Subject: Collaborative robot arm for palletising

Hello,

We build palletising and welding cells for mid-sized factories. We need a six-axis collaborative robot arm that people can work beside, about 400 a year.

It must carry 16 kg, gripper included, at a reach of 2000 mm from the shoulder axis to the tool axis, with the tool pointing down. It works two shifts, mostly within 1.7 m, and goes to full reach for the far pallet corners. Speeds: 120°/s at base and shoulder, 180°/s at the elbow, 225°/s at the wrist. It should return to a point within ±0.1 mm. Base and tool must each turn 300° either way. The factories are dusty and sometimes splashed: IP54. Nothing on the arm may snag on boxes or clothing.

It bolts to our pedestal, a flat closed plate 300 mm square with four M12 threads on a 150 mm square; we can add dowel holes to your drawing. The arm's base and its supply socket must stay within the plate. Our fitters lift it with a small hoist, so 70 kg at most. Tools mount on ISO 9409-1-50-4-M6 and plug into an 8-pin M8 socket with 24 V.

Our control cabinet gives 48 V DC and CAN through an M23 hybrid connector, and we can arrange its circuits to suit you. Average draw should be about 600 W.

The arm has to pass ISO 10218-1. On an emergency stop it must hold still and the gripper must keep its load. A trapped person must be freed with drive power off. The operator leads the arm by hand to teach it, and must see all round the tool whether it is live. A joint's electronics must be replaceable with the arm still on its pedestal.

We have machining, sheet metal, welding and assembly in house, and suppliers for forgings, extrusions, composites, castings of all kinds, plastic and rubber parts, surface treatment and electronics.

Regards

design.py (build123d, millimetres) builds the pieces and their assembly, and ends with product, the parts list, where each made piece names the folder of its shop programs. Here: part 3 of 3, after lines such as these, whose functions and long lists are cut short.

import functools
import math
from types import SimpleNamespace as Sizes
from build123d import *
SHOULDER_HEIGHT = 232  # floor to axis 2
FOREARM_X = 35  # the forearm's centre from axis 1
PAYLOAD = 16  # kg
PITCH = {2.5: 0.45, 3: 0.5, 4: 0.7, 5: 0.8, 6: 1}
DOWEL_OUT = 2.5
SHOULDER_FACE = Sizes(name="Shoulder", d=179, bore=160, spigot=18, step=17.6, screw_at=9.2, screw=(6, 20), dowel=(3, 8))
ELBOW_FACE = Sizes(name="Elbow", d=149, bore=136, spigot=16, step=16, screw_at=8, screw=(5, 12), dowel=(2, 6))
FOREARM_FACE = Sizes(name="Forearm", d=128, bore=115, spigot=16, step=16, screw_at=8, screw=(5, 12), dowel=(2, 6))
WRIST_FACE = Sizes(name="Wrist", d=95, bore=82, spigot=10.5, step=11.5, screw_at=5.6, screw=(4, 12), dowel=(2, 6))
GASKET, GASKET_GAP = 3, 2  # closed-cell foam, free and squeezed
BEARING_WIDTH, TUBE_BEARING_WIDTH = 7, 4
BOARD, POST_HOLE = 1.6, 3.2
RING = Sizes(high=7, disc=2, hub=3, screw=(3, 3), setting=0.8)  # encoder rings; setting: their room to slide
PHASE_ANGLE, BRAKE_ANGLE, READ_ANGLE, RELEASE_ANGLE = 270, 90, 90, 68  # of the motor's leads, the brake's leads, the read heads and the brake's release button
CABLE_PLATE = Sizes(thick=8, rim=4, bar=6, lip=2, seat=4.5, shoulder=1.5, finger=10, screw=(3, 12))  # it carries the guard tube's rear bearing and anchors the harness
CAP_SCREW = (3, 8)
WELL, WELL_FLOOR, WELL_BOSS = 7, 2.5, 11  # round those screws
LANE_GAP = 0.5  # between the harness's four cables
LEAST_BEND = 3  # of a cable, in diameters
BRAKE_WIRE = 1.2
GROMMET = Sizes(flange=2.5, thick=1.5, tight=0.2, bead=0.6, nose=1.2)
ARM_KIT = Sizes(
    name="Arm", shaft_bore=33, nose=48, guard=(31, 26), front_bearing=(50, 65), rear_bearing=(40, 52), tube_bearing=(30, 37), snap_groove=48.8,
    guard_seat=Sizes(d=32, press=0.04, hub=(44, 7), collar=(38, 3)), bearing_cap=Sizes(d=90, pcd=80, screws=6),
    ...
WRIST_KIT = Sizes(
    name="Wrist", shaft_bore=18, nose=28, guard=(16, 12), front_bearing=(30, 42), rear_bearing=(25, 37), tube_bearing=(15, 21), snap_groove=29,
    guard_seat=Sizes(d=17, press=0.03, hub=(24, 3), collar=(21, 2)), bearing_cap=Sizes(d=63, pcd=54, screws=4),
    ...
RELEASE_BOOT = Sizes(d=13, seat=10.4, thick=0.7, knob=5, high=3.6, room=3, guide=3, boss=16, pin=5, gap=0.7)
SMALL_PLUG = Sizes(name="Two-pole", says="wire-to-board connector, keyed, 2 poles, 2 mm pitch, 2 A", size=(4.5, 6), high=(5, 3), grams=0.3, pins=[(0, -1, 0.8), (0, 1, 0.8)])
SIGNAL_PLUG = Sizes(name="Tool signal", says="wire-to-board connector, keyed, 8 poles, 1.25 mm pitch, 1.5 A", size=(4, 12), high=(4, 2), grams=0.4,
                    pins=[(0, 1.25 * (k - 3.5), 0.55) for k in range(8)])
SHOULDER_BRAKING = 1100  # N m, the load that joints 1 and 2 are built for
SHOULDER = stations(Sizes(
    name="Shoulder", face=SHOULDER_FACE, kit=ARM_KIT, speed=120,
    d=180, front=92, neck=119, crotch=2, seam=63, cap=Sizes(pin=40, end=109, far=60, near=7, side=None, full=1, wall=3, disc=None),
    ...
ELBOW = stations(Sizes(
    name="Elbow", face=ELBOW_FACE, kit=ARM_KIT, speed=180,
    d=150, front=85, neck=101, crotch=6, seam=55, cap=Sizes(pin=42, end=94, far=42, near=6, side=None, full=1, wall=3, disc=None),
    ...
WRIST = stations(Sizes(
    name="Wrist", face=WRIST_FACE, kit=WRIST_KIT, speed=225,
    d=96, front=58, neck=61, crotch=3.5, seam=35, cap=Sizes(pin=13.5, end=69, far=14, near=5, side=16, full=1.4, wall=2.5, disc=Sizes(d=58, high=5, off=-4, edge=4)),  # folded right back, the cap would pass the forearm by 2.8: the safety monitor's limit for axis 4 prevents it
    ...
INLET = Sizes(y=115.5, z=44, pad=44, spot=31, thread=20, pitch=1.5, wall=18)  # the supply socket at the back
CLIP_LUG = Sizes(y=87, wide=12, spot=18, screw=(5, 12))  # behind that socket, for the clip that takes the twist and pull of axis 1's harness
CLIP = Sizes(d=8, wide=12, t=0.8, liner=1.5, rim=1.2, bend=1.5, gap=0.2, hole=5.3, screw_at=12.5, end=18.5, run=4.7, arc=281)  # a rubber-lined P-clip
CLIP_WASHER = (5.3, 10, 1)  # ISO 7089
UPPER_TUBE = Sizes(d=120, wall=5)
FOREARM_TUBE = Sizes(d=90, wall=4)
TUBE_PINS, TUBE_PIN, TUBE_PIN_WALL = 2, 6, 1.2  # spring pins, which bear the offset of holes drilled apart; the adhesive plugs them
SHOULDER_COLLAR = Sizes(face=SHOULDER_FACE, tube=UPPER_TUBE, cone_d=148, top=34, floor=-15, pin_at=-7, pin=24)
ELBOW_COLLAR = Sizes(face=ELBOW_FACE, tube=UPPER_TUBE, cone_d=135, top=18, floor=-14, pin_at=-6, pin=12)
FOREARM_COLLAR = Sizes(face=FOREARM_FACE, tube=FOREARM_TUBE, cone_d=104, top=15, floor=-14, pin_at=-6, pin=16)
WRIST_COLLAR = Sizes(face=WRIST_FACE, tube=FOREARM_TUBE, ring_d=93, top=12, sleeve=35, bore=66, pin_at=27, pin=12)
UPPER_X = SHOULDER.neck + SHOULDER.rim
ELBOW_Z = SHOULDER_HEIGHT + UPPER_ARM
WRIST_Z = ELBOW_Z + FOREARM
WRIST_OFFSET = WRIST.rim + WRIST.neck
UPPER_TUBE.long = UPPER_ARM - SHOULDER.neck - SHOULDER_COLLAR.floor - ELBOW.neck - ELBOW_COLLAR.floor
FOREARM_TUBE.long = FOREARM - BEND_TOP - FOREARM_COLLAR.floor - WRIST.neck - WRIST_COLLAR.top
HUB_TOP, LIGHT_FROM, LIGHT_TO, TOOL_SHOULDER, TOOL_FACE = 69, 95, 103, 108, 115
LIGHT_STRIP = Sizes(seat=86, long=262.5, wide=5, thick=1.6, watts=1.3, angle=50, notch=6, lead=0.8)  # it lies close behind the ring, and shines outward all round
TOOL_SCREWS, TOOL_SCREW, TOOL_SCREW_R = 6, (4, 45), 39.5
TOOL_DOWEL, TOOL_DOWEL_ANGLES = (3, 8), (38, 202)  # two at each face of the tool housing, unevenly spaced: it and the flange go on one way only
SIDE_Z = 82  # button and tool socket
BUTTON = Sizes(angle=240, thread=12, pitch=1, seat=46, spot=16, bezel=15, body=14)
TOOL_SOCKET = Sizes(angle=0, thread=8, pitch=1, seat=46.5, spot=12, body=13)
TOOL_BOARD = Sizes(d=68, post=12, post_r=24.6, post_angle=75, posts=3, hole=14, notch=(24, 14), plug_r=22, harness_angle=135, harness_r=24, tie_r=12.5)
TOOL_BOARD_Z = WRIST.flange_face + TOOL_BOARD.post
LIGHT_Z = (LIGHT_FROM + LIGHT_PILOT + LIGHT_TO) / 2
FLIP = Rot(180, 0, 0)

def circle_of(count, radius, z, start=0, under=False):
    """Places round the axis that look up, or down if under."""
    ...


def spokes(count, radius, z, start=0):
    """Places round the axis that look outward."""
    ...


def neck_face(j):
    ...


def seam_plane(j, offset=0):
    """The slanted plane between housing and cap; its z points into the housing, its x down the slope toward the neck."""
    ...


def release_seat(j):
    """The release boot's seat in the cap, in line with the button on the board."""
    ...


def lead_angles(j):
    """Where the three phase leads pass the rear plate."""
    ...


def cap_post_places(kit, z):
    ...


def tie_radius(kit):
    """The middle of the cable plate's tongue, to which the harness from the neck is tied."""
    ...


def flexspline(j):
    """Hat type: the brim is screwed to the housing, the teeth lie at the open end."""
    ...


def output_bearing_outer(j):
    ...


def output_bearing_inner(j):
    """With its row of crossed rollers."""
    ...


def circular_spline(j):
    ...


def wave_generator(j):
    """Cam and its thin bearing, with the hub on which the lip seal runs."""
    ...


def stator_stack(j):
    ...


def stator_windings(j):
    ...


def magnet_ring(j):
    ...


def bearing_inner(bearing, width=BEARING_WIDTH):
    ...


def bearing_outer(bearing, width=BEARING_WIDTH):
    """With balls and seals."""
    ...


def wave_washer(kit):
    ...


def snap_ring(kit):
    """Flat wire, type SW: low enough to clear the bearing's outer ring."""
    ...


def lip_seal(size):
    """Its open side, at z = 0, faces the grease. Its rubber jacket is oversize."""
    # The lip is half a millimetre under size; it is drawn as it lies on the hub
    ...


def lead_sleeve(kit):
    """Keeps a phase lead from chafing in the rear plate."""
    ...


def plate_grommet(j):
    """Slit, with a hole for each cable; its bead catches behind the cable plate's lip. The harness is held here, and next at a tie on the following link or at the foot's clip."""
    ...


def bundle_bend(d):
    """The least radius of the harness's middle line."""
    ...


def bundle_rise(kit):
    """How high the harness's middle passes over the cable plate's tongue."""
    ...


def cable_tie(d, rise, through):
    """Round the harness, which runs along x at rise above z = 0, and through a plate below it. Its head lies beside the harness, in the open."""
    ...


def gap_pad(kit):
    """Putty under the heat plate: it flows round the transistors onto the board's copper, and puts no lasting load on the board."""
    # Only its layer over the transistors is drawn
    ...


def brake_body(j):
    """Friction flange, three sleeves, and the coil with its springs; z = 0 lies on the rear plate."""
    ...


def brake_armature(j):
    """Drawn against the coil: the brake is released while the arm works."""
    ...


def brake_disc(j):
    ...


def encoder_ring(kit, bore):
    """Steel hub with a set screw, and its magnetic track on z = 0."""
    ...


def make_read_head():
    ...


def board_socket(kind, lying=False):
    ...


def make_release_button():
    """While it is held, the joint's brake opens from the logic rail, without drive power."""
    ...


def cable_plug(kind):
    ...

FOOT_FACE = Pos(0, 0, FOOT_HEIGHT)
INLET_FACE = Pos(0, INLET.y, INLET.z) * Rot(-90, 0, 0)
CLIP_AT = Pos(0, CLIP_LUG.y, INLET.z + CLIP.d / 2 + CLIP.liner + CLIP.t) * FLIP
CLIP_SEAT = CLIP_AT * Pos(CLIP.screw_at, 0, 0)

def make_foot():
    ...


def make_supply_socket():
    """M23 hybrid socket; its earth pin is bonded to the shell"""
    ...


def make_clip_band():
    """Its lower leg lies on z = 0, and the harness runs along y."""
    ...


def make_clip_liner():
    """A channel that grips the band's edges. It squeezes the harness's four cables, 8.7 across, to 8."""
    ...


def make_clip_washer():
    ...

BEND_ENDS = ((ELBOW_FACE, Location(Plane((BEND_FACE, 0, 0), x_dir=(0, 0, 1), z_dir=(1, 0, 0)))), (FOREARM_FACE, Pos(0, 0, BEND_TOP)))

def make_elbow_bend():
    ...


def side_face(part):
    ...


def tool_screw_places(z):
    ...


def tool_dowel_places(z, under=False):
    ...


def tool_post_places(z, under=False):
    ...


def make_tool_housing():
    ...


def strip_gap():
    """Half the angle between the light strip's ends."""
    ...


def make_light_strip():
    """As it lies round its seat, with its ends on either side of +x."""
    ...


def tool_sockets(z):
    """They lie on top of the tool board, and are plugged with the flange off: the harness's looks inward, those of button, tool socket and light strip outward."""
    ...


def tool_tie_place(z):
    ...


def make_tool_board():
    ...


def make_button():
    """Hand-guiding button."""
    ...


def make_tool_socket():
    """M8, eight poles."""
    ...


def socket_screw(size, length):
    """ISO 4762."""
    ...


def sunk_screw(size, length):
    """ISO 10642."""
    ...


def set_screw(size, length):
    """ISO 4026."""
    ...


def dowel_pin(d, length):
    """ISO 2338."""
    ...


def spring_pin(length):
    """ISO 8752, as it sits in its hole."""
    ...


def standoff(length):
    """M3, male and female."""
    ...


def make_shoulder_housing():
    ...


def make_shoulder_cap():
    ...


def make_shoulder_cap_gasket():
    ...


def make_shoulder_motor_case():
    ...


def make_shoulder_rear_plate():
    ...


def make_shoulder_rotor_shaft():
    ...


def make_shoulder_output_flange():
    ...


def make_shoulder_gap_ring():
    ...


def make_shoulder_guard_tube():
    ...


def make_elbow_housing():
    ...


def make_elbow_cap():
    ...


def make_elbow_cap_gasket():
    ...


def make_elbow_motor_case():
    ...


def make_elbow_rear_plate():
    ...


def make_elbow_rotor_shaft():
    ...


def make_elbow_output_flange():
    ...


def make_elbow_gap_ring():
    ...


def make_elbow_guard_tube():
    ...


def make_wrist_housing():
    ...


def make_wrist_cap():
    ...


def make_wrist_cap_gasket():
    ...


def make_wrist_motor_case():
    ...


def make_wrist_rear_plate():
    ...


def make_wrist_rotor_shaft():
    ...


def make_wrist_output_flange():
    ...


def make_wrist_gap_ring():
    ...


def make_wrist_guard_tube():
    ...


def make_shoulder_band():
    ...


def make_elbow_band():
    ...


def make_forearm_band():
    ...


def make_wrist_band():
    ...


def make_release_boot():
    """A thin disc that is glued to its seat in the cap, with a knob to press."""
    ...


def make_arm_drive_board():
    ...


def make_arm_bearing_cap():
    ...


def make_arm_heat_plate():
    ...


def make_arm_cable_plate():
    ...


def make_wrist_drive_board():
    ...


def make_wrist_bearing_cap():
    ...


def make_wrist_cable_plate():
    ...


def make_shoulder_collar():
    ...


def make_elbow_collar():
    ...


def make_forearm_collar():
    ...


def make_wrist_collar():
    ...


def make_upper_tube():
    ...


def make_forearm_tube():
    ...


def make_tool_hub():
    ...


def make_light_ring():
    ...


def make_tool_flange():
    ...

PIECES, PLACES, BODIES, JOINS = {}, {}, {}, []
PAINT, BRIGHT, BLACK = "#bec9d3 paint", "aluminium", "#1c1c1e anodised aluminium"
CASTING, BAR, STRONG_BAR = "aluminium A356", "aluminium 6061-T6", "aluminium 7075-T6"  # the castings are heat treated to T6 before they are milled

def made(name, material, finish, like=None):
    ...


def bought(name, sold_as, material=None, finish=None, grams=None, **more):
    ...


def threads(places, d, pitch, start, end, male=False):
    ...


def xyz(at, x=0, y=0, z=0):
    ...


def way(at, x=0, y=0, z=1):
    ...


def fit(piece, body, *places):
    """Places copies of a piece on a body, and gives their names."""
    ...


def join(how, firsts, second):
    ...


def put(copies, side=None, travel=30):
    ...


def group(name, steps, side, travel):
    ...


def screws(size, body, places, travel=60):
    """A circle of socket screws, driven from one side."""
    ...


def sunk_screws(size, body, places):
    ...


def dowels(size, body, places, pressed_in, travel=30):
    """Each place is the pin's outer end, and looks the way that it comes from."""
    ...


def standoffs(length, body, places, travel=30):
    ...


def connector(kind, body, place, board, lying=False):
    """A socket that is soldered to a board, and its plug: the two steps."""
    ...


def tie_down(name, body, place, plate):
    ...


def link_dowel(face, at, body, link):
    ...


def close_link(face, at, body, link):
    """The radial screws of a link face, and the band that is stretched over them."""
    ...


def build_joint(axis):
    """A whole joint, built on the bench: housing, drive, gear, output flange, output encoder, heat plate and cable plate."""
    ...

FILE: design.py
def close_joint(axis):
    """The harness's plugs and tie, and only then the cap's standoffs, gasket and cap."""
    j, at, behind = axis.size, axis.at, way(axis.at, z=-1)
    gasket = fit(made(j.name + " cap gasket", "foam", "dark grey rubber"), axis.fixed, at * Location(seam_plane(j, GASKET_GAP / 2 - GASKET)))
    cap = fit(made(j.name + " cap", "PC-ABS", "#bec9d3 plastic"), axis.fixed, at)
    boot = fit(made("Release boot", "rubber NBR", "red rubber"), axis.fixed, at * release_seat(j) * FLIP)
    pin = fit(bought(f"Release pin {RELEASE_BOOT.pin}x{j.cap.pin}", f"PA66 rod {RELEASE_BOOT.pin}, cut to {j.cap.pin}", "PA66", "black plastic", round(0.0224 * j.cap.pin, 1)),
              axis.fixed, at * release_seat(j))
    join("glue", boot, cap)
    join("glue", pin, boot)
    join("glue", gasket, axis.housing)  # it is self-adhesive
    size, length = CAP_SCREW
    name = bought("Cap screw", f"self-sealing socket screw M{size} x {length}, O-ring under the head", "stainless steel 304", "steel", 0.8, threads=threads([Pos()], size, PITCH[size], 0, length, male=True))
    tie = tie_down(j.kit.name + " cable tie", axis.fixed, at * Pos(tie_radius(j.kit), 0, j.sheet_back) * FLIP, axis.sheet)
    return [*axis.plugs, tie, standoffs(j.kit.cap_post, axis.fixed, [at * p for p in cap_post_places(j.kit, j.plate_back)], 90), put(gasket, behind, 80),
            *group(f"cap {axis.number}", [put(cap), *group(f"release {axis.number}", [put(boot), put(pin, way(at), 20)], behind, 60)], behind, 90),
            put(fit(name, axis.fixed, *(at * p for p in cap_post_places(j.kit, j.cap_seat - WELL_FLOOR))), behind, 40)]


def build_tube(name, tube, body, low, high):
    """A tube with a collar bonded and pinned to each end. low, high: collar's name, sizes, place and finish."""
    start = low[2] * Pos(0, 0, low[1].floor)
    pipe = fit(made(name, BAR, "#b4b4b4 anodised aluminium"), body, start)
    steps = [put(pipe)]
    for collar_name, c, at, finish in (low, high):
        collar = fit(made(collar_name, BAR, finish), body, at)
        outside = (c.tube.d if c is WRIST_COLLAR else c.face.bore) / 2 - 0.3
        join("glue", collar, pipe)
        pin = bought(f"Spring pin {TUBE_PIN}x{c.pin}", f"slotted spring pin {TUBE_PIN} x {c.pin}, heavy, ISO 8752", "spring steel", "blackened steel", round(0.135 * c.pin, 1))
        pins = [put(fit(pin, body, at * p * FLIP), way(at * p)) for p in spokes(TUBE_PINS, outside, c.pin_at)]
        join("press", [step["put"][0] for step in pins], collar)
        steps += [put(collar, way(at, z=-1), 60), *pins]
    return steps


def build_tool(at):
    ahead = way(at)
    board = fit(made("Tool board", "FR4", "green"), "tool", at * Pos(0, 0, TOOL_BOARD_Z))
    sockets, plugs = zip(*(connector(kind, "tool", at * place, board, lying=True) for kind, place in tool_sockets(TOOL_BOARD_Z + BOARD)))
    housing = fit(made("Tool housing", BAR, BLACK), "tool", at)
    pins = dowels(TOOL_DOWEL, "tool", [at * p for p in tool_dowel_places(LIGHT_TO + DOWEL_OUT) + tool_dowel_places(HUB_TOP - DOWEL_OUT, under=True)], housing)
    size = LIGHT_STRIP
    strip = fit(bought("Light strip", f"COB LED strip, white, self-adhesive, {size.wide} wide, cut to {size.long}, 24 V {size.watts} W", "silicone on polyimide", "#fff3c4 plastic", 3, flexible=True),
                "tool", at * circle_of(1, 0, LIGHT_Z, size.angle)[0])
    join("glue", strip, housing)
    fittings = []
    for part, name, sold_as, finish, grams in ((BUTTON, "Hand-guiding button", "panel push button M12, momentary, sealed, 24 V 0.1 A", "white plastic", 7),
                                               (TOOL_SOCKET, "Tool socket", "circular connector M8 A, 8 pins, panel, front mount, 30 V, 1.5 A", "black nickel", 6)):
        bought(name, sold_as, "brass", finish, grams, threads=threads([Pos()], part.thread, part.pitch, 0, part.body, male=True))
        fittings.append(put(fit(name, "tool", at * side_face(part)), way(at * side_face(part)), 25))
    return [standoffs(TOOL_BOARD.post, "tool", [at * p for p in tool_post_places(WRIST.flange_face)]),
            *group("tool housing", [put(housing), *pins, {"put": strip, "in_place": "wound"}], ahead, 40), *fittings,
            *group("tool board", [put(board), *sockets], ahead, 40),
            screws((3, 6), "tool", [at * p for p in tool_post_places(TOOL_BOARD_Z + BOARD)]),
            *plugs, tie_down("Tool cable tie", "tool", at * tool_tie_place(TOOL_BOARD_Z + BOARD), board),  # the tie lies open in the board as that goes in
            put(fit(made("Light ring", "silicone", "#13dbee plastic"), "tool", at), ahead, 20),
            put(fit(made("Tool flange", STRONG_BAR, BLACK), "tool", at), ahead, 20),
            *sunk_screws(TOOL_SCREW, "tool", [at * p for p in tool_screw_places(TOOL_SHOULDER - 0.1)])]


def build_foot(foot):
    """The supply socket, and the clip that holds its cables."""
    inlet = bought("Supply socket", "circular connector M23 hybrid, panel, 2 poles of 48 V 45 A, 2 of 48 V 3 A, earth and CAN pair", "brass", "nickel", 75,
                   threads=threads([Pos()], INLET.thread, INLET.pitch, 0, 12, male=True))
    sold_as, below, on_legs = f"P-clip {CLIP.d} mm, band {CLIP.wide} wide, rubber-lined steel, M5", way(CLIP_AT), CLIP_SEAT * Pos(0, 0, 2 * CLIP.t + CLIP.gap)
    band = fit(bought("P-clip band", sold_as, "zinc steel", "zinc steel", 4.9), "foot", CLIP_AT)
    liner = fit(bought("P-clip liner", sold_as, "rubber", "black rubber", 0.9, flexible=True), "foot", CLIP_AT)
    return [put(foot), put(fit(inlet, "foot", INLET_FACE), way(INLET_FACE), 30), put(band + liner, below, 60),
            put(fit(bought("Washer M5", "ISO7089 M5", finish="zinc steel"), "foot", on_legs), below, 60),
            screws(CLIP_LUG.screw, "foot", [on_legs * Pos(0, 0, CLIP_WASHER[2])]), *link_dowel(SHOULDER_FACE, FOOT_FACE, "foot", foot)]


def frame(origin, neck, output):
    return Location(Plane(origin, x_dir=neck, z_dir=output))


def new_axis(number, name, size, at, fixed, output, mate, flange=None, reach=360):
    """fixed: the body that the housing belongs to; output: that of the flange; mate: the link face that the flange enters."""
    return Sizes(number=number, name=name, size=size, at=at, fixed=fixed, output=output, rotor=name + " rotor", mate=mate, reach=reach,
                 flange_at=mate * FLIP * Pos(0, 0, -size.rim) if mate else at, flange=flange or (size.name + " output flange", STRONG_BAR, BRIGHT, None))


WRIST_X = FOREARM_X + WRIST_OFFSET
BEND_AT = Pos(FOREARM_X, 0, ELBOW_Z)
FRAMES = [frame((0, 0, SHOULDER_HEIGHT), (1, 0, 0), (0, 0, -1)), frame((UPPER_X, 0, SHOULDER_HEIGHT), (0, 0, 1), (-1, 0, 0)),
          frame((UPPER_X, 0, ELBOW_Z), (0, 0, -1), (-1, 0, 0)), frame((FOREARM_X, 0, WRIST_Z), (0, 0, -1), (1, 0, 0)),
          frame((WRIST_X, 0, WRIST_Z), (-1, 0, 0), (0, 0, 1)), frame((WRIST_X, 0, WRIST_Z + WRIST_OFFSET), (0, 0, -1), (1, 0, 0))]
NECKS = [at * neck_face(j) for at, j in zip(FRAMES, (SHOULDER, SHOULDER, ELBOW, WRIST, WRIST, WRIST))]
AXES = [new_axis(1, "base", SHOULDER, FRAMES[0], "turret", "foot", FOOT_FACE, ("Base output flange", STRONG_BAR, "#bec9d3 anodised aluminium", "Shoulder output flange")),
        new_axis(2, "shoulder", SHOULDER, FRAMES[1], "upper arm", "turret", NECKS[0]),
        new_axis(3, "elbow", ELBOW, FRAMES[2], "upper arm", "forearm", BEND_AT * BEND_ENDS[0][1], reach=160),
        new_axis(4, "wrist 1", WRIST, FRAMES[3], "forearm", "first wrist link", NECKS[4]),  # the safety monitor keeps it within 130 either way
        new_axis(5, "wrist 2", WRIST, FRAMES[4], "first wrist link", "second wrist link", NECKS[5]),
        new_axis(6, "wrist 3", WRIST, FRAMES[5], "second wrist link", "tool", None, ("Tool hub", STRONG_BAR, BRIGHT, None))]
LINKS = ["foot", "turret", "upper arm", "forearm", "first wrist link", "second wrist link", "tool"]


def build_arm():
    """From the foot upward; the caps go on last."""
    # Each length of harness is threaded as its link goes on, and the slit grommets are closed round it then
    up, right, left = [0, 0, 1], [1, 0, 0], [-1, 0, 0]
    one, two, three, four, five, six = AXES
    joint = lambda axis, side: group(f"joint {axis.number}", build_joint(axis), side, 60)
    foot = fit(made("Foot", CASTING, PAINT), "foot", Pos())
    steps = [*build_foot(foot), *joint(one, up), *close_link(SHOULDER_FACE, FOOT_FACE, "foot", foot),
             *joint(two, right), *close_link(SHOULDER_FACE, NECKS[0], "turret", one.housing)]
    tube = build_tube("Upper tube", UPPER_TUBE, "upper arm", ("Shoulder collar", SHOULDER_COLLAR, NECKS[1], PAINT), ("Elbow collar", ELBOW_COLLAR, NECKS[2], PAINT))
    steps += [*group("upper tube", tube, up, 60), *close_link(SHOULDER_FACE, NECKS[1], "upper arm", two.housing),
              *joint(three, up), *close_link(ELBOW_FACE, NECKS[2], "upper arm", three.housing)]
    bend, bend_top = fit(made("Elbow bend", CASTING, PAINT), "forearm", BEND_AT), BEND_AT * BEND_ENDS[1][1]
    steps += [*group("bend", [put(bend), *(step for face, at in BEND_ENDS for step in link_dowel(face, BEND_AT * at, "forearm", bend))], left, 60),
              *close_link(ELBOW_FACE, three.mate, "forearm", bend)]
    tube = build_tube("Forearm tube", FOREARM_TUBE, "forearm", ("Forearm collar", FOREARM_COLLAR, bend_top, PAINT), ("Wrist collar", WRIST_COLLAR, NECKS[3], BRIGHT))
    steps += [*group("forearm tube", tube, up, 60), *close_link(FOREARM_FACE, bend_top, "forearm", bend)]
    for axis, side, neck in ((four, up, NECKS[3]), (five, right, NECKS[4]), (six, up, NECKS[5])):
        steps += [*joint(axis, side), *close_link(WRIST_FACE, neck, axis.fixed, axis.housing)]
    return steps + build_tool(six.at) + [step for axis in AXES for step in close_joint(axis)]


BODIES["foot"] = []
ORDER = build_arm()


# ================================================================ cables
def waypoints(body, at, *rows):
    """Rows of x, z and the heading in x and z, in the middle plane of a frame. A fifth value gives the radius and angle at which the harness's cables lie there."""
    return [[body, xyz(at, x, 0, z), way(at, dx, 0, dz), *lay] for x, z, dx, dz, *lay in rows]


def backward(points):
    return [[body, point, [-v + 0 for v in heading], *lay] for body, point, heading, *lay in reversed(points)]


def arch(start, end, low, top, bend):
    """Rows that rise toward the cap at x = start, cross at z = top, and come down at x = end."""
    side = math.copysign(1, end - start)
    straights = [(start, low, 0, -1)] * (low > top + bend + 0.1), [(end - side * bend, top, side, 0)] * (abs(end - start) > 2 * bend + 0.1)
    return [*straights[0], (start, top + bend, 0, -1), (start + side * bend, top, side, 0), *straights[1], (end, top + bend, 0, 1)]


def through_neck(axis):
    """From the board's plug, under the tie on the cable plate, past the board's notch, along the motor case and out through the neck."""
    j, kit = axis.size, axis.size.kit
    plug, bend = j.board_back - sum(kit.harness.high), bundle_bend(kit.wire)
    lane = max((j.ledge_bore / 2 + j.d / 2 - j.wall) / 2 - 0.5, kit.neck_socket + 2 * bend)
    return waypoints(axis.fixed, axis.at, *arch(kit.neck_socket, lane, plug, j.sheet_back - bundle_rise(kit), bend), (lane, -bend, 0, 1), (lane + bend, 0, 1, 0))


def through_guard(axis):
    """From the board's plug over the cable plate into its grommet. In the guard tube the cables lie loose and in waves:
    2 mm of slack in a wrist and 8 in a shoulder, of which a full turn takes up 0.6."""
    j, kit = axis.size, axis.size.kit
    plug, bend, grommet = j.board_back - sum(kit.harness.high), bundle_bend(j.wire), j.sheet_back - GROMMET.thick
    loose, quarter = (kit.guard[1] - j.wire) / 2 - 0.5, (j.flange_face - j.tube_end) / 4
    waves = [(0, j.tube_end + k * quarter, 0, 1, (loose, 45 * (-1) ** k)) for k in (1, 2, 3)]
    return (waypoints(axis.fixed, axis.at, *arch(-kit.tube_socket, 0, plug, grommet - bend, bend), (0, j.tube_end, 0, 1), waves[0])
            + waypoints(axis.output, axis.at, *waves[1:], (0, j.flange_face - 1, 0, 1)))


def harness(points, d, first=0):
    """Drive power, 0 V, the pair of logic and stop rails, and the shielded bus pair, in a square round the middle line; first leaves some out."""
    cables = [{"d": d, "finish": finish + " rubber", "through": []} for finish in ("red", "black", "orange", "white")]
    last = Vector(points[0][2])
    across = Vector(0, 0, 1) if abs(last.Y) > 0.5 else Vector(0, 1, 0)
    for body, point, heading, *lay in points:
        ahead = Vector(heading)
        across, last = across - (last + ahead) * (across.dot(ahead) / (1 + last.dot(ahead))), ahead
        radius, turn = lay[0] if lay else ((d + LANE_GAP) / math.sqrt(2), 0)
        for k, cable in enumerate(cables):
            aside = across.rotate(Axis((0, 0, 0), ahead), 45 + 90 * k + turn) * radius
            cable["through"].append([body, xyz(Pos(Vector(point) + aside)), heading])
    return cables[first:]


def round_board(axis, angle, side, radius, kind, d):
    """Through a notch in the board's edge and over into a plug, all inside the bore by which the drive enters its housing."""
    j, lane = axis.size, axis.size.kit.lead_lane
    plug, bend = j.board_back - sum(kind.high), max(LEAST_BEND * d, (lane - radius) / 2)
    swing = math.acos(1 - (2 * bend - lane + radius) / (2 * bend))  # a loop that is wider than the way to the plug swings back to it
    rise = 2 * bend * math.sin(swing)
    back = [(radius - bend * (1 - math.cos(swing)), plug - rise / 2, math.sin(swing), math.cos(swing)), (radius, plug, 0, 1)] * (rise > 0.1)
    return waypoints(axis.fixed, axis.at * Rot(0, 0, angle) * Pos(0, side, 0), *arch(lane, lane - 2 * bend, j.board_front + 1, plug - rise - bend, bend), *back)


def drive_leads(axis):
    """Three phases from the windings through the rear plate, and the brake's two leads."""
    j, kit, at, behind = axis.size, axis.size.kit, axis.at, way(axis.at, z=-1)
    leads = []
    for k, angle, finish in zip((-1, 0, 1), lead_angles(j), ("yellow rubber", "green rubber", "blue rubber")):
        start = [[axis.fixed, xyz(at * Rot(0, 0, angle), j.lead_r, 0, z), behind] for z in (j.stack_back - j.motor.coil, j.plate_back - 1)]
        leads.append({"d": kit.phase_wire, "finish": finish, "through": start + round_board(axis, PHASE_ANGLE, k * kit.lead_pitch, kit.phase_socket, kit.phases, kit.phase_wire)})
    for side, finish in ((-1, "red rubber"), (1, "black rubber")):
        start = waypoints(axis.fixed, at * Rot(0, 0, BRAKE_ANGLE) * Pos(0, side, 0), (j.brake.d / 2, j.plate_back - j.brake.long + 4, 1, 0))
        leads.append({"d": BRAKE_WIRE, "finish": finish, "through": start + round_board(axis, BRAKE_ANGLE, side, kit.brake_socket, SMALL_PLUG, BRAKE_WIRE)})
    return leads


def tool_leads(at):
    """From the button and from the tool socket up through the tool board's notches to their plugs."""
    leads = []
    for part, kind, lanes, d in ((BUTTON, SMALL_PLUG, (-1, 1), 1), (TOOL_SOCKET, SIGNAL_PLUG, (-2.4, -0.8, 0.8, 2.4), 1.2)):
        back, plug = part.seat - part.body, TOOL_BOARD_Z + BOARD + kind.size[0] / 2
        rows = (back, SIDE_Z, -1, 0), ((back + TOOL_BOARD.plug_r) / 2, (SIDE_Z + plug) / 2, 0, 1), (TOOL_BOARD.plug_r, plug, -1, 0)
        leads += [{"d": d, "finish": "grey rubber", "through": waypoints("tool", at * Rot(0, 0, part.angle) * Pos(0, lane, 0), *rows)} for lane in lanes]
    return leads

def strip_leads(at):
    """From their plug up through the tool housing's notch, and round to the two pads at the light strip's end."""
    size, plug, leads = LIGHT_STRIP, TOOL_BOARD_Z + BOARD + SMALL_PLUG.size[0] / 2, []
    radius, bend, frame = (size.seat + size.thick) / 2, LEAST_BEND * size.lead, at * Rot(0, 0, size.angle)
    end = frame * Rot(0, 0, strip_gap())
    for lane, finish in ((-1, "red rubber"), (1, "black rubber")):
        z = LIGHT_Z - lane
        rise = waypoints("tool", frame * Pos(0, lane, 0), (TOOL_BOARD.plug_r, plug, 1, 0), (radius - bend - 0.2, z, 1, 0))
        leads.append({"d": size.lead, "finish": finish, "through": [*rise, ["tool", xyz(end, radius, 0, z), way(end, 0, 1, 0)]]})
    return leads


def into_tool(at):
    """Up through the tool board, under its tie and into the lying plug."""
    kind, bend = WRIST_KIT.harness, bundle_bend(WRIST_KIT.wire)
    high, plug = TOOL_BOARD_Z + BOARD + kind.size[0] / 2, TOOL_BOARD.harness_r - kind.high[0] / 2 - kind.high[1]
    square = ((WRIST_KIT.wire + LANE_GAP) / math.sqrt(2), TOOL_BOARD.harness_angle % 90)
    return waypoints("tool", at * Rot(0, 0, TOOL_BOARD.harness_angle), (0, high - bend, 0, 1, square), (bend, high, 1, 0, square), (plug, high, 1, 0, square))


def all_cables():
    one, two, three, four, five, six = AXES
    thick, thin = ARM_KIT.wire, WRIST_KIT.wire
    clipped = [["foot", [0, CLIP_LUG.y + side * CLIP.wide / 2, INLET.z], [0, -1, 0], (thick / math.sqrt(2), 0)] for side in (1, -1)]
    inlet = [["foot", [0, INLET.y - 12, INLET.z], [0, -1, 0]], *clipped, ["foot", [0, 50, INLET.z], [0, -1, 0]], ["foot", [0, 0, INLET.z + 50], [0, 0, 1]]]
    bend = waypoints("forearm", BEND_AT, (60, 0, -1, 0), (0, 60, 0, 1))
    return [*harness(inlet + backward(through_guard(one)), thick),
            *harness(through_neck(one) + backward(through_guard(two)), thick),
            *harness(through_neck(two) + backward(through_neck(three)), thick),
            *harness(through_guard(three) + bend + backward(through_neck(four)), thin),
            *harness(through_guard(four) + backward(through_neck(five)), thin),
            *harness(through_guard(five) + backward(through_neck(six)), thin),
            *harness(through_guard(six) + into_tool(six.at), thin, first=1),
            *(lead for axis in AXES for lead in drive_leads(axis)), *tool_leads(six.at), *strip_leads(six.at)]


def motion():
    """Hinges, the rotors that follow them through their gears, and the drives."""
    joints, couples, drives = [], [], []
    for k, axis in enumerate(AXES):
        gear, line = axis.size.gear, {"type": "hinge", "at": xyz(axis.at, z=axis.size.front), "axis": [abs(v) for v in way(axis.at)]}
        output_moves = axis.output == LINKS[k + 1]
        # The brakes are drawn released, and close when the stop rail drops. The controller limits each range, and with it the harness's twist.
        # Each processor counts its joint's turns and keeps the count in flash, with a copy in the box; no brake can open unless it is counting.
        joints += [{"name": axis.name, "on": LINKS[k], "moves": LINKS[k + 1], **line, "range": [-axis.reach, axis.reach]},
                   {"name": axis.rotor, "on": axis.fixed, "moves": axis.rotor, **line}]
        couples.append({"follows": axis.rotor, "drive": axis.name, "ratio": (gear.ratio + 1) * (1 if output_moves else -1),
                        "between": axis.cam + (axis.spline if output_moves else axis.flexspline), "unit": True})
        drives.append({"joint": axis.name, "by": axis.stator + axis.magnets, "rated": gear.rated, "peak": gear.peak, "speed": axis.size.speed, "brake": True})
    return {"joints": joints, "couples": couples, "drives": drives}


def stance(seconds, *angles):
    return {"move": {axis.name: angle for axis, angle in zip(AXES, angles)}, "seconds": seconds}


def copies(name, piece):
    return [place * piece for place in PLACES[name]]


if __name__ == "__main__":
    assembly = Compound(children=[
        *copies("Foot", make_foot()),  # Foot
        *copies("Shoulder housing", make_shoulder_housing()),  # Shoulder housing
        *copies("Shoulder motor case", make_shoulder_motor_case()),  # Shoulder motor case
        *copies("Shoulder rotor shaft", make_shoulder_rotor_shaft()),  # Shoulder rotor shaft
        *copies("Arm bearing cap", make_arm_bearing_cap()),  # Arm bearing cap
        *copies("Shoulder rear plate", make_shoulder_rear_plate()),  # Shoulder rear plate
        *copies("Arm drive board", make_arm_drive_board()),  # Arm drive board
        *copies("Base output flange", make_shoulder_output_flange()),  # Base output flange
        *copies("Shoulder gap ring", make_shoulder_gap_ring()),  # Shoulder gap ring
        *copies("Shoulder guard tube", make_shoulder_guard_tube()),  # Shoulder guard tube
        *copies("Arm heat plate", make_arm_heat_plate()),  # Arm heat plate
        *copies("Arm cable plate", make_arm_cable_plate()),  # Arm cable plate
        *copies("Shoulder band", make_shoulder_band()),  # Shoulder band
        *copies("Shoulder output flange", make_shoulder_output_flange()),  # Shoulder output flange
        *copies("Upper tube", make_upper_tube()),  # Upper tube
        *copies("Shoulder collar", make_shoulder_collar()),  # Shoulder collar
        *copies("Elbow collar", make_elbow_collar()),  # Elbow collar
        *copies("Elbow housing", make_elbow_housing()),  # Elbow housing
        *copies("Elbow motor case", make_elbow_motor_case()),  # Elbow motor case
        *copies("Elbow rotor shaft", make_elbow_rotor_shaft()),  # Elbow rotor shaft
        *copies("Elbow rear plate", make_elbow_rear_plate()),  # Elbow rear plate
        *copies("Elbow output flange", make_elbow_output_flange()),  # Elbow output flange
        *copies("Elbow gap ring", make_elbow_gap_ring()),  # Elbow gap ring
        *copies("Elbow guard tube", make_elbow_guard_tube()),  # Elbow guard tube
        *copies("Elbow band", make_elbow_band()),  # Elbow band
        *copies("Elbow bend", make_elbow_bend()),  # Elbow bend
        *copies("Forearm tube", make_forearm_tube()),  # Forearm tube
        *copies("Forearm collar", make_forearm_collar()),  # Forearm collar
        *copies("Wrist collar", make_wrist_collar()),  # Wrist collar
        *copies("Forearm band", make_forearm_band()),  # Forearm band
        *copies("Wrist housing", make_wrist_housing()),  # Wrist housing
        *copies("Wrist motor case", make_wrist_motor_case()),  # Wrist motor case
        *copies("Wrist rotor shaft", make_wrist_rotor_shaft()),  # Wrist rotor shaft
        *copies("Wrist bearing cap", make_wrist_bearing_cap()),  # Wrist bearing cap
        *copies("Wrist rear plate", make_wrist_rear_plate()),  # Wrist rear plate
        *copies("Wrist drive board", make_wrist_drive_board()),  # Wrist drive board
        *copies("Wrist output flange", make_wrist_output_flange()),  # Wrist output flange
        *copies("Wrist gap ring", make_wrist_gap_ring()),  # Wrist gap ring
        *copies("Wrist guard tube", make_wrist_guard_tube()),  # Wrist guard tube
        *copies("Wrist cable plate", make_wrist_cable_plate()),  # Wrist cable plate
        *copies("Wrist band", make_wrist_band()),  # Wrist band
        *copies("Release boot", make_release_boot()),  # Release boot
        *copies("Tool hub", make_tool_hub()),  # Tool hub
        *copies("Tool board", make_tool_board()),  # Tool board
        *copies("Tool housing", make_tool_housing()),  # Tool housing
        *copies("Light ring", make_light_ring()),  # Light ring
        *copies("Tool flange", make_tool_flange()),  # Tool flange
        *copies("Shoulder cap gasket", make_shoulder_cap_gasket()),  # Shoulder cap gasket
        *copies("Shoulder cap", make_shoulder_cap()),  # Shoulder cap
        *copies("Elbow cap gasket", make_elbow_cap_gasket()),  # Elbow cap gasket
        *copies("Elbow cap", make_elbow_cap()),  # Elbow cap
        *copies("Wrist cap gasket", make_wrist_cap_gasket()),  # Wrist cap gasket
        *copies("Wrist cap", make_wrist_cap()),  # Wrist cap
        *copies("Supply socket", make_supply_socket()),  # Supply socket
        *copies("P-clip band", make_clip_band()),  # P-clip band
        *copies("P-clip liner", make_clip_liner()),  # P-clip liner
        *copies("Washer M5", make_clip_washer()),  # Washer M5
        *copies("Shoulder stator", stator_stack(SHOULDER)),  # Shoulder stator
        *copies("Shoulder stator windings", stator_windings(SHOULDER)),  # Shoulder stator windings
        *copies("Shoulder magnet rotor", magnet_ring(SHOULDER)),  # Shoulder magnet rotor
        *copies("Arm front bearing inner ring", bearing_inner(ARM_KIT.front_bearing)),  # Arm front bearing inner ring
        *copies("Arm front bearing outer ring", bearing_outer(ARM_KIT.front_bearing)),  # Arm front bearing outer ring
        *copies("Arm rear bearing inner ring", bearing_inner(ARM_KIT.rear_bearing)),  # Arm rear bearing inner ring
        *copies("Arm rear bearing outer ring", bearing_outer(ARM_KIT.rear_bearing)),  # Arm rear bearing outer ring
        *copies("Arm snap ring", snap_ring(ARM_KIT)),  # Arm snap ring
        *copies("Arm wave washer", wave_washer(ARM_KIT)),  # Arm wave washer
        *copies("Arm lead bush", lead_sleeve(ARM_KIT)),  # Arm lead bush
        *copies("Shoulder brake body", brake_body(SHOULDER)),  # Shoulder brake body
        *copies("Shoulder brake armature", brake_armature(SHOULDER)),  # Shoulder brake armature
        *copies("Shoulder brake disc", brake_disc(SHOULDER)),  # Shoulder brake disc
        *copies("Arm motor encoder ring", encoder_ring(ARM_KIT, ARM_KIT.ring.motor_bore)),  # Arm motor encoder ring
        *copies("Read head", make_read_head()),  # Read head
        *copies("Brake release button", make_release_button()),  # Brake release button
        *copies("Arm harness socket", board_socket(ARM_KIT.harness)),  # Arm harness socket
        *copies("Arm harness plug", cable_plug(ARM_KIT.harness)),  # Arm harness plug
        *copies("Arm motor socket", board_socket(ARM_KIT.phases)),  # Arm motor socket
        *copies("Arm motor plug", cable_plug(ARM_KIT.phases)),  # Arm motor plug
        *copies("Two-pole socket", board_socket(SMALL_PLUG)),  # Two-pole socket
        *copies("Two-pole plug", cable_plug(SMALL_PLUG)),  # Two-pole plug
        *copies("Shoulder flexspline", flexspline(SHOULDER)),  # Shoulder flexspline
        *copies("Shoulder output bearing outer ring", output_bearing_outer(SHOULDER)),  # Shoulder output bearing outer ring
        *copies("Shoulder output bearing inner ring", output_bearing_inner(SHOULDER)),  # Shoulder output bearing inner ring
        *copies("Shoulder circular spline", circular_spline(SHOULDER)),  # Shoulder circular spline
        *copies("Shoulder wave generator", wave_generator(SHOULDER)),  # Shoulder wave generator
        *copies("Arm lip seal", lip_seal(ARM_KIT.seal)),  # Arm lip seal
        *copies("Arm rotor seal", lip_seal(ARM_KIT.rotor_seal)),  # Arm rotor seal
        *copies("Arm tube bearing inner ring", bearing_inner(ARM_KIT.tube_bearing, TUBE_BEARING_WIDTH)),  # Arm tube bearing inner ring
        *copies("Arm tube bearing outer ring", bearing_outer(ARM_KIT.tube_bearing, TUBE_BEARING_WIDTH)),  # Arm tube bearing outer ring
        *copies("Arm cable tie", cable_tie(ARM_KIT.wire, bundle_rise(ARM_KIT), CABLE_PLATE.thick)),  # Arm cable tie
        *copies("Arm output encoder ring", encoder_ring(ARM_KIT, ARM_KIT.ring.output_bore)),  # Arm output encoder ring
        *copies("Gap pad", gap_pad(ARM_KIT)),  # Gap pad
        *copies("Shoulder plate grommet", plate_grommet(SHOULDER)),  # Shoulder plate grommet
        *copies("Elbow stator", stator_stack(ELBOW)),  # Elbow stator
        *copies("Elbow stator windings", stator_windings(ELBOW)),  # Elbow stator windings
        *copies("Elbow magnet rotor", magnet_ring(ELBOW)),  # Elbow magnet rotor
        *copies("Elbow brake body", brake_body(ELBOW)),  # Elbow brake body
        *copies("Elbow brake armature", brake_armature(ELBOW)),  # Elbow brake armature
        *copies("Elbow brake disc", brake_disc(ELBOW)),  # Elbow brake disc
        *copies("Elbow flexspline", flexspline(ELBOW)),  # Elbow flexspline
        *copies("Elbow output bearing outer ring", output_bearing_outer(ELBOW)),  # Elbow output bearing outer ring
        *copies("Elbow output bearing inner ring", output_bearing_inner(ELBOW)),  # Elbow output bearing inner ring
        *copies("Elbow circular spline", circular_spline(ELBOW)),  # Elbow circular spline
        *copies("Elbow wave generator", wave_generator(ELBOW)),  # Elbow wave generator
        *copies("Elbow plate grommet", plate_grommet(ELBOW)),  # Elbow plate grommet
        *copies("Wrist stator", stator_stack(WRIST)),  # Wrist stator
        *copies("Wrist stator windings", stator_windings(WRIST)),  # Wrist stator windings
        *copies("Wrist magnet rotor", magnet_ring(WRIST)),  # Wrist magnet rotor
        *copies("Wrist front bearing inner ring", bearing_inner(WRIST_KIT.front_bearing)),  # Wrist front bearing inner ring
        *copies("Wrist front bearing outer ring", bearing_outer(WRIST_KIT.front_bearing)),  # Wrist front bearing outer ring
        *copies("Wrist rear bearing inner ring", bearing_inner(WRIST_KIT.rear_bearing)),  # Wrist rear bearing inner ring
        *copies("Wrist rear bearing outer ring", bearing_outer(WRIST_KIT.rear_bearing)),  # Wrist rear bearing outer ring
        *copies("Wrist snap ring", snap_ring(WRIST_KIT)),  # Wrist snap ring
        *copies("Wrist wave washer", wave_washer(WRIST_KIT)),  # Wrist wave washer
        *copies("Wrist lead bush", lead_sleeve(WRIST_KIT)),  # Wrist lead bush
        *copies("Wrist brake body", brake_body(WRIST)),  # Wrist brake body
        *copies("Wrist brake armature", brake_armature(WRIST)),  # Wrist brake armature
        *copies("Wrist brake disc", brake_disc(WRIST)),  # Wrist brake disc
        *copies("Wrist motor encoder ring", encoder_ring(WRIST_KIT, WRIST_KIT.ring.motor_bore)),  # Wrist motor encoder ring
        *copies("Wrist harness socket", board_socket(WRIST_KIT.harness)),  # Wrist harness socket
        *copies("Wrist harness plug", cable_plug(WRIST_KIT.harness)),  # Wrist harness plug
        *copies("Wrist motor socket", board_socket(WRIST_KIT.phases)),  # Wrist motor socket
        *copies("Wrist motor plug", cable_plug(WRIST_KIT.phases)),  # Wrist motor plug
        *copies("Wrist flexspline", flexspline(WRIST)),  # Wrist flexspline
        *copies("Wrist output bearing outer ring", output_bearing_outer(WRIST)),  # Wrist output bearing outer ring
        *copies("Wrist output bearing inner ring", output_bearing_inner(WRIST)),  # Wrist output bearing inner ring
        *copies("Wrist circular spline", circular_spline(WRIST)),  # Wrist circular spline
        *copies("Wrist wave generator", wave_generator(WRIST)),  # Wrist wave generator
        *copies("Wrist lip seal", lip_seal(WRIST_KIT.seal)),  # Wrist lip seal
        *copies("Wrist rotor seal", lip_seal(WRIST_KIT.rotor_seal)),  # Wrist rotor seal
        *copies("Wrist tube bearing inner ring", bearing_inner(WRIST_KIT.tube_bearing, TUBE_BEARING_WIDTH)),  # Wrist tube bearing inner ring
        *copies("Wrist tube bearing outer ring", bearing_outer(WRIST_KIT.tube_bearing, TUBE_BEARING_WIDTH)),  # Wrist tube bearing outer ring
        *copies("Wrist cable tie", cable_tie(WRIST_KIT.wire, bundle_rise(WRIST_KIT), CABLE_PLATE.thick)),  # Wrist cable tie
        *copies("Wrist output encoder ring", encoder_ring(WRIST_KIT, WRIST_KIT.ring.output_bore)),  # Wrist output encoder ring
        *copies("Wrist plate grommet", plate_grommet(WRIST)),  # Wrist plate grommet
        *copies("Wrist harness side socket", board_socket(WRIST_KIT.harness, lying=True)),  # Wrist harness side socket
        *copies("Two-pole side socket", board_socket(SMALL_PLUG, lying=True)),  # Two-pole side socket
        *copies("Tool signal side socket", board_socket(SIGNAL_PLUG, lying=True)),  # Tool signal side socket
        *copies("Tool cable tie", cable_tie(WRIST_KIT.wire, WRIST_KIT.harness.size[0] / 2, BOARD)),  # Tool cable tie
        *copies("Tool signal plug", cable_plug(SIGNAL_PLUG)),  # Tool signal plug
        *copies("Hand-guiding button", make_button()),  # Hand-guiding button
        *copies("Tool socket", make_tool_socket()),  # Tool socket
        *copies("Light strip", make_light_strip()),  # Light strip
        *copies("Cap screw", socket_screw(*CAP_SCREW)),  # Cap screw
        *copies("Countersunk screw M3x8", sunk_screw(3, 8)),  # Countersunk screw M3x8
        *copies("Countersunk screw M4x12", sunk_screw(4, 12)),  # Countersunk screw M4x12
        *copies("Countersunk screw M4x45", sunk_screw(4, 45)),  # Countersunk screw M4x45
        *copies("Countersunk screw M5x12", sunk_screw(5, 12)),  # Countersunk screw M5x12
        *copies("Countersunk screw M6x20", sunk_screw(6, 20)),  # Countersunk screw M6x20
        *copies("Dowel pin 2x6", dowel_pin(2, 6)),  # Dowel pin 2x6
        *copies("Dowel pin 3x8", dowel_pin(3, 8)),  # Dowel pin 3x8
        *copies("Dowel pin 4x10", dowel_pin(4, 10)),  # Dowel pin 4x10
        *copies("Dowel pin 5x10", dowel_pin(5, 10)),  # Dowel pin 5x10
        *copies("Release pin 5x40", dowel_pin(5, 40)),  # Release pin 5x40
        *copies("Release pin 5x42", dowel_pin(5, 42)),  # Release pin 5x42
        *copies("Release pin 5x13.5", dowel_pin(5, 13.5)),  # Release pin 5x13.5
        *copies("Spring pin 6x12", spring_pin(12)),  # Spring pin 6x12
        *copies("Spring pin 6x16", spring_pin(16)),  # Spring pin 6x16
        *copies("Spring pin 6x24", spring_pin(24)),  # Spring pin 6x24
        *copies("Screw M2.5x8", socket_screw(2.5, 8)),  # Screw M2.5x8
        *copies("Screw M3x6", socket_screw(3, 6)),  # Screw M3x6
        *copies("Screw M3x10", socket_screw(3, 10)),  # Screw M3x10
        *copies("Screw M3x12", socket_screw(3, 12)),  # Screw M3x12
        *copies("Screw M3x14", socket_screw(3, 14)),  # Screw M3x14
        *copies("Screw M3x16", socket_screw(3, 16)),  # Screw M3x16
        *copies("Screw M3x20", socket_screw(3, 20)),  # Screw M3x20
        *copies("Screw M3x25", socket_screw(3, 25)),  # Screw M3x25
        *copies("Screw M4x12", socket_screw(4, 12)),  # Screw M4x12
        *copies("Screw M4x16", socket_screw(4, 16)),  # Screw M4x16
        *copies("Screw M4x25", socket_screw(4, 25)),  # Screw M4x25
        *copies("Screw M5x12", socket_screw(5, 12)),  # Screw M5x12
        *copies("Screw M5x16", socket_screw(5, 16)),  # Screw M5x16
        *copies("Screw M5x40", socket_screw(5, 40)),  # Screw M5x40
        *copies("Screw M6x16", socket_screw(6, 16)),  # Screw M6x16
        *copies("Screw M6x50", socket_screw(6, 50)),  # Screw M6x50
        *copies("Set screw M3x3", set_screw(*RING.screw)),  # Set screw M3x3
        *copies("Standoff M3x11", standoff(11)),  # Standoff M3x11
        *copies("Standoff M3x12", standoff(12)),  # Standoff M3x12
        *copies("Standoff M3x15", standoff(15)),  # Standoff M3x15
        *copies("Standoff M3x25", standoff(25)),  # Standoff M3x25
        *copies("Standoff M3x30", standoff(30)),  # Standoff M3x30
        *copies("Standoff M3x50", standoff(50)),  # Standoff M3x50
        *copies("Standoff M3x70", standoff(70)),  # Standoff M3x70
    ])

    product = {
        "name": "Six-axis collaborative arm, 16 kg, 2000 mm",
        "yearly": 400,
        "pieces": PIECES,
        "bodies": BODIES,
        "joins": JOINS,
        **motion(),
        "tools": [{"on": "Tool flange-1", "at": xyz(FRAMES[5], z=TOOL_FACE), "payload_kg": PAYLOAD}],
        # Rails. Three of 48 V come from the control box through the supply socket, whose shell earths the foot.
        #   Drive rail, 13 A mean and 45 A for seconds, behind a 20 A breaker and two contactors: the motors' bridges, and nothing else.
        #     The box's braking resistor and its chopper stay on the arm's side of the contactors.
        #   Stop rail, 1.8 A, 3 A fuse, through the two monitored safety relays in series: the brakes' coils and the gate drivers' 12 V (0.05 A, made on each board).
        #     No path leads to it from the drive rail, so a motor that generates can't hold it up.
        #   Logic rail, 0.7 A, 3 A fuse, never cut by a stop, and backed by the box's battery: 3.3 V 0.15 A (processor, bus, read heads) on each board,
        #     and 24 V 1 A (tool socket, light strip) on the tool board. A gripper keeps its load through a stop.
        # Stop button. The drives ramp down, and within 0.5 s both its channels drop the stop rail and the drive rail: whatever the processors do,
        #   the gates go dark and all brakes close. Each board reads the stop rail through its brake's coil, and so tests coil and switch at each start.
        # Rescue. The button under each cap's red boot, while held with the stop rail down, opens that brake and turns on the bridge's three low-side switches, both from the logic rail;
        #   the drive rail stays off, and the windings, shorted by those switches, let the joint sink slowly.
        # Harness. Red drive rail, black 0 V, an orange pair (logic and stop rails, 0.5 mm2) and a white shielded CAN pair run from board to board in seven lengths,
        #   the last without the red core. Red and black are finely stranded in thin FEP: 4 mm2 as far as the elbow's board, 2.5 mm2 beyond it.
        #   The tool board ends the bus with 120 ohms.
        # Each joint. Motor: the board's three-phase bridge, by the yellow, green and blue leads (peak 60 A in the shoulders, 38 A in the elbow,
        #   11 A in the wrists). Brake: a 1 A fuse and the board's low-side switch, pulsed down to a quarter of the power once it is open, by a red and a black lead.
        #   Both encoders: read heads on the board, behind its 0.5 A logic fuse.
        # Tool end, behind a 1 A fuse. Button: an input of the tool board, by two leads. Tool socket: 24 V, 0 V, two outputs and four inputs.
        #   Light strip: 24 V 55 mA through the board's low-side switch, by a red and a black lead.
        # A twisted pair is drawn as one cable
        "cables": all_cables(),
        "order": ORDER,
        "show": [stance(1.6, -40, 35, 80, -25, -90, -90), stance(0.6, -40, 45, 82, -37, -90, -90), stance(0.7, -40, 22, 72, -4, -90, -90),
                 stance(2.2, 60, 22, 72, -4, -90, 270), stance(0.8, 60, 48, 70, -28, -90, 270), stance(0.7, 60, 25, 65, 0, -90, 270)],
        "stands": False,
        "mounted": ["Foot-1"],
        "spec": {"grams": 60000, "volts": 48, "watts": 600, "ip": 54, "mates": [["Tool flange-1", "PCD 50"]],
                 "loads": [{"on": "Tool flange-1", "newtons": round(9.81 * PAYLOAD), "way": [0, 0, -1]},
                           *({"joint": axis.name, "newton_metres": SHOULDER_BRAKING if axis.size is SHOULDER else axis.size.gear.peak} for axis in AXES)]},
    }
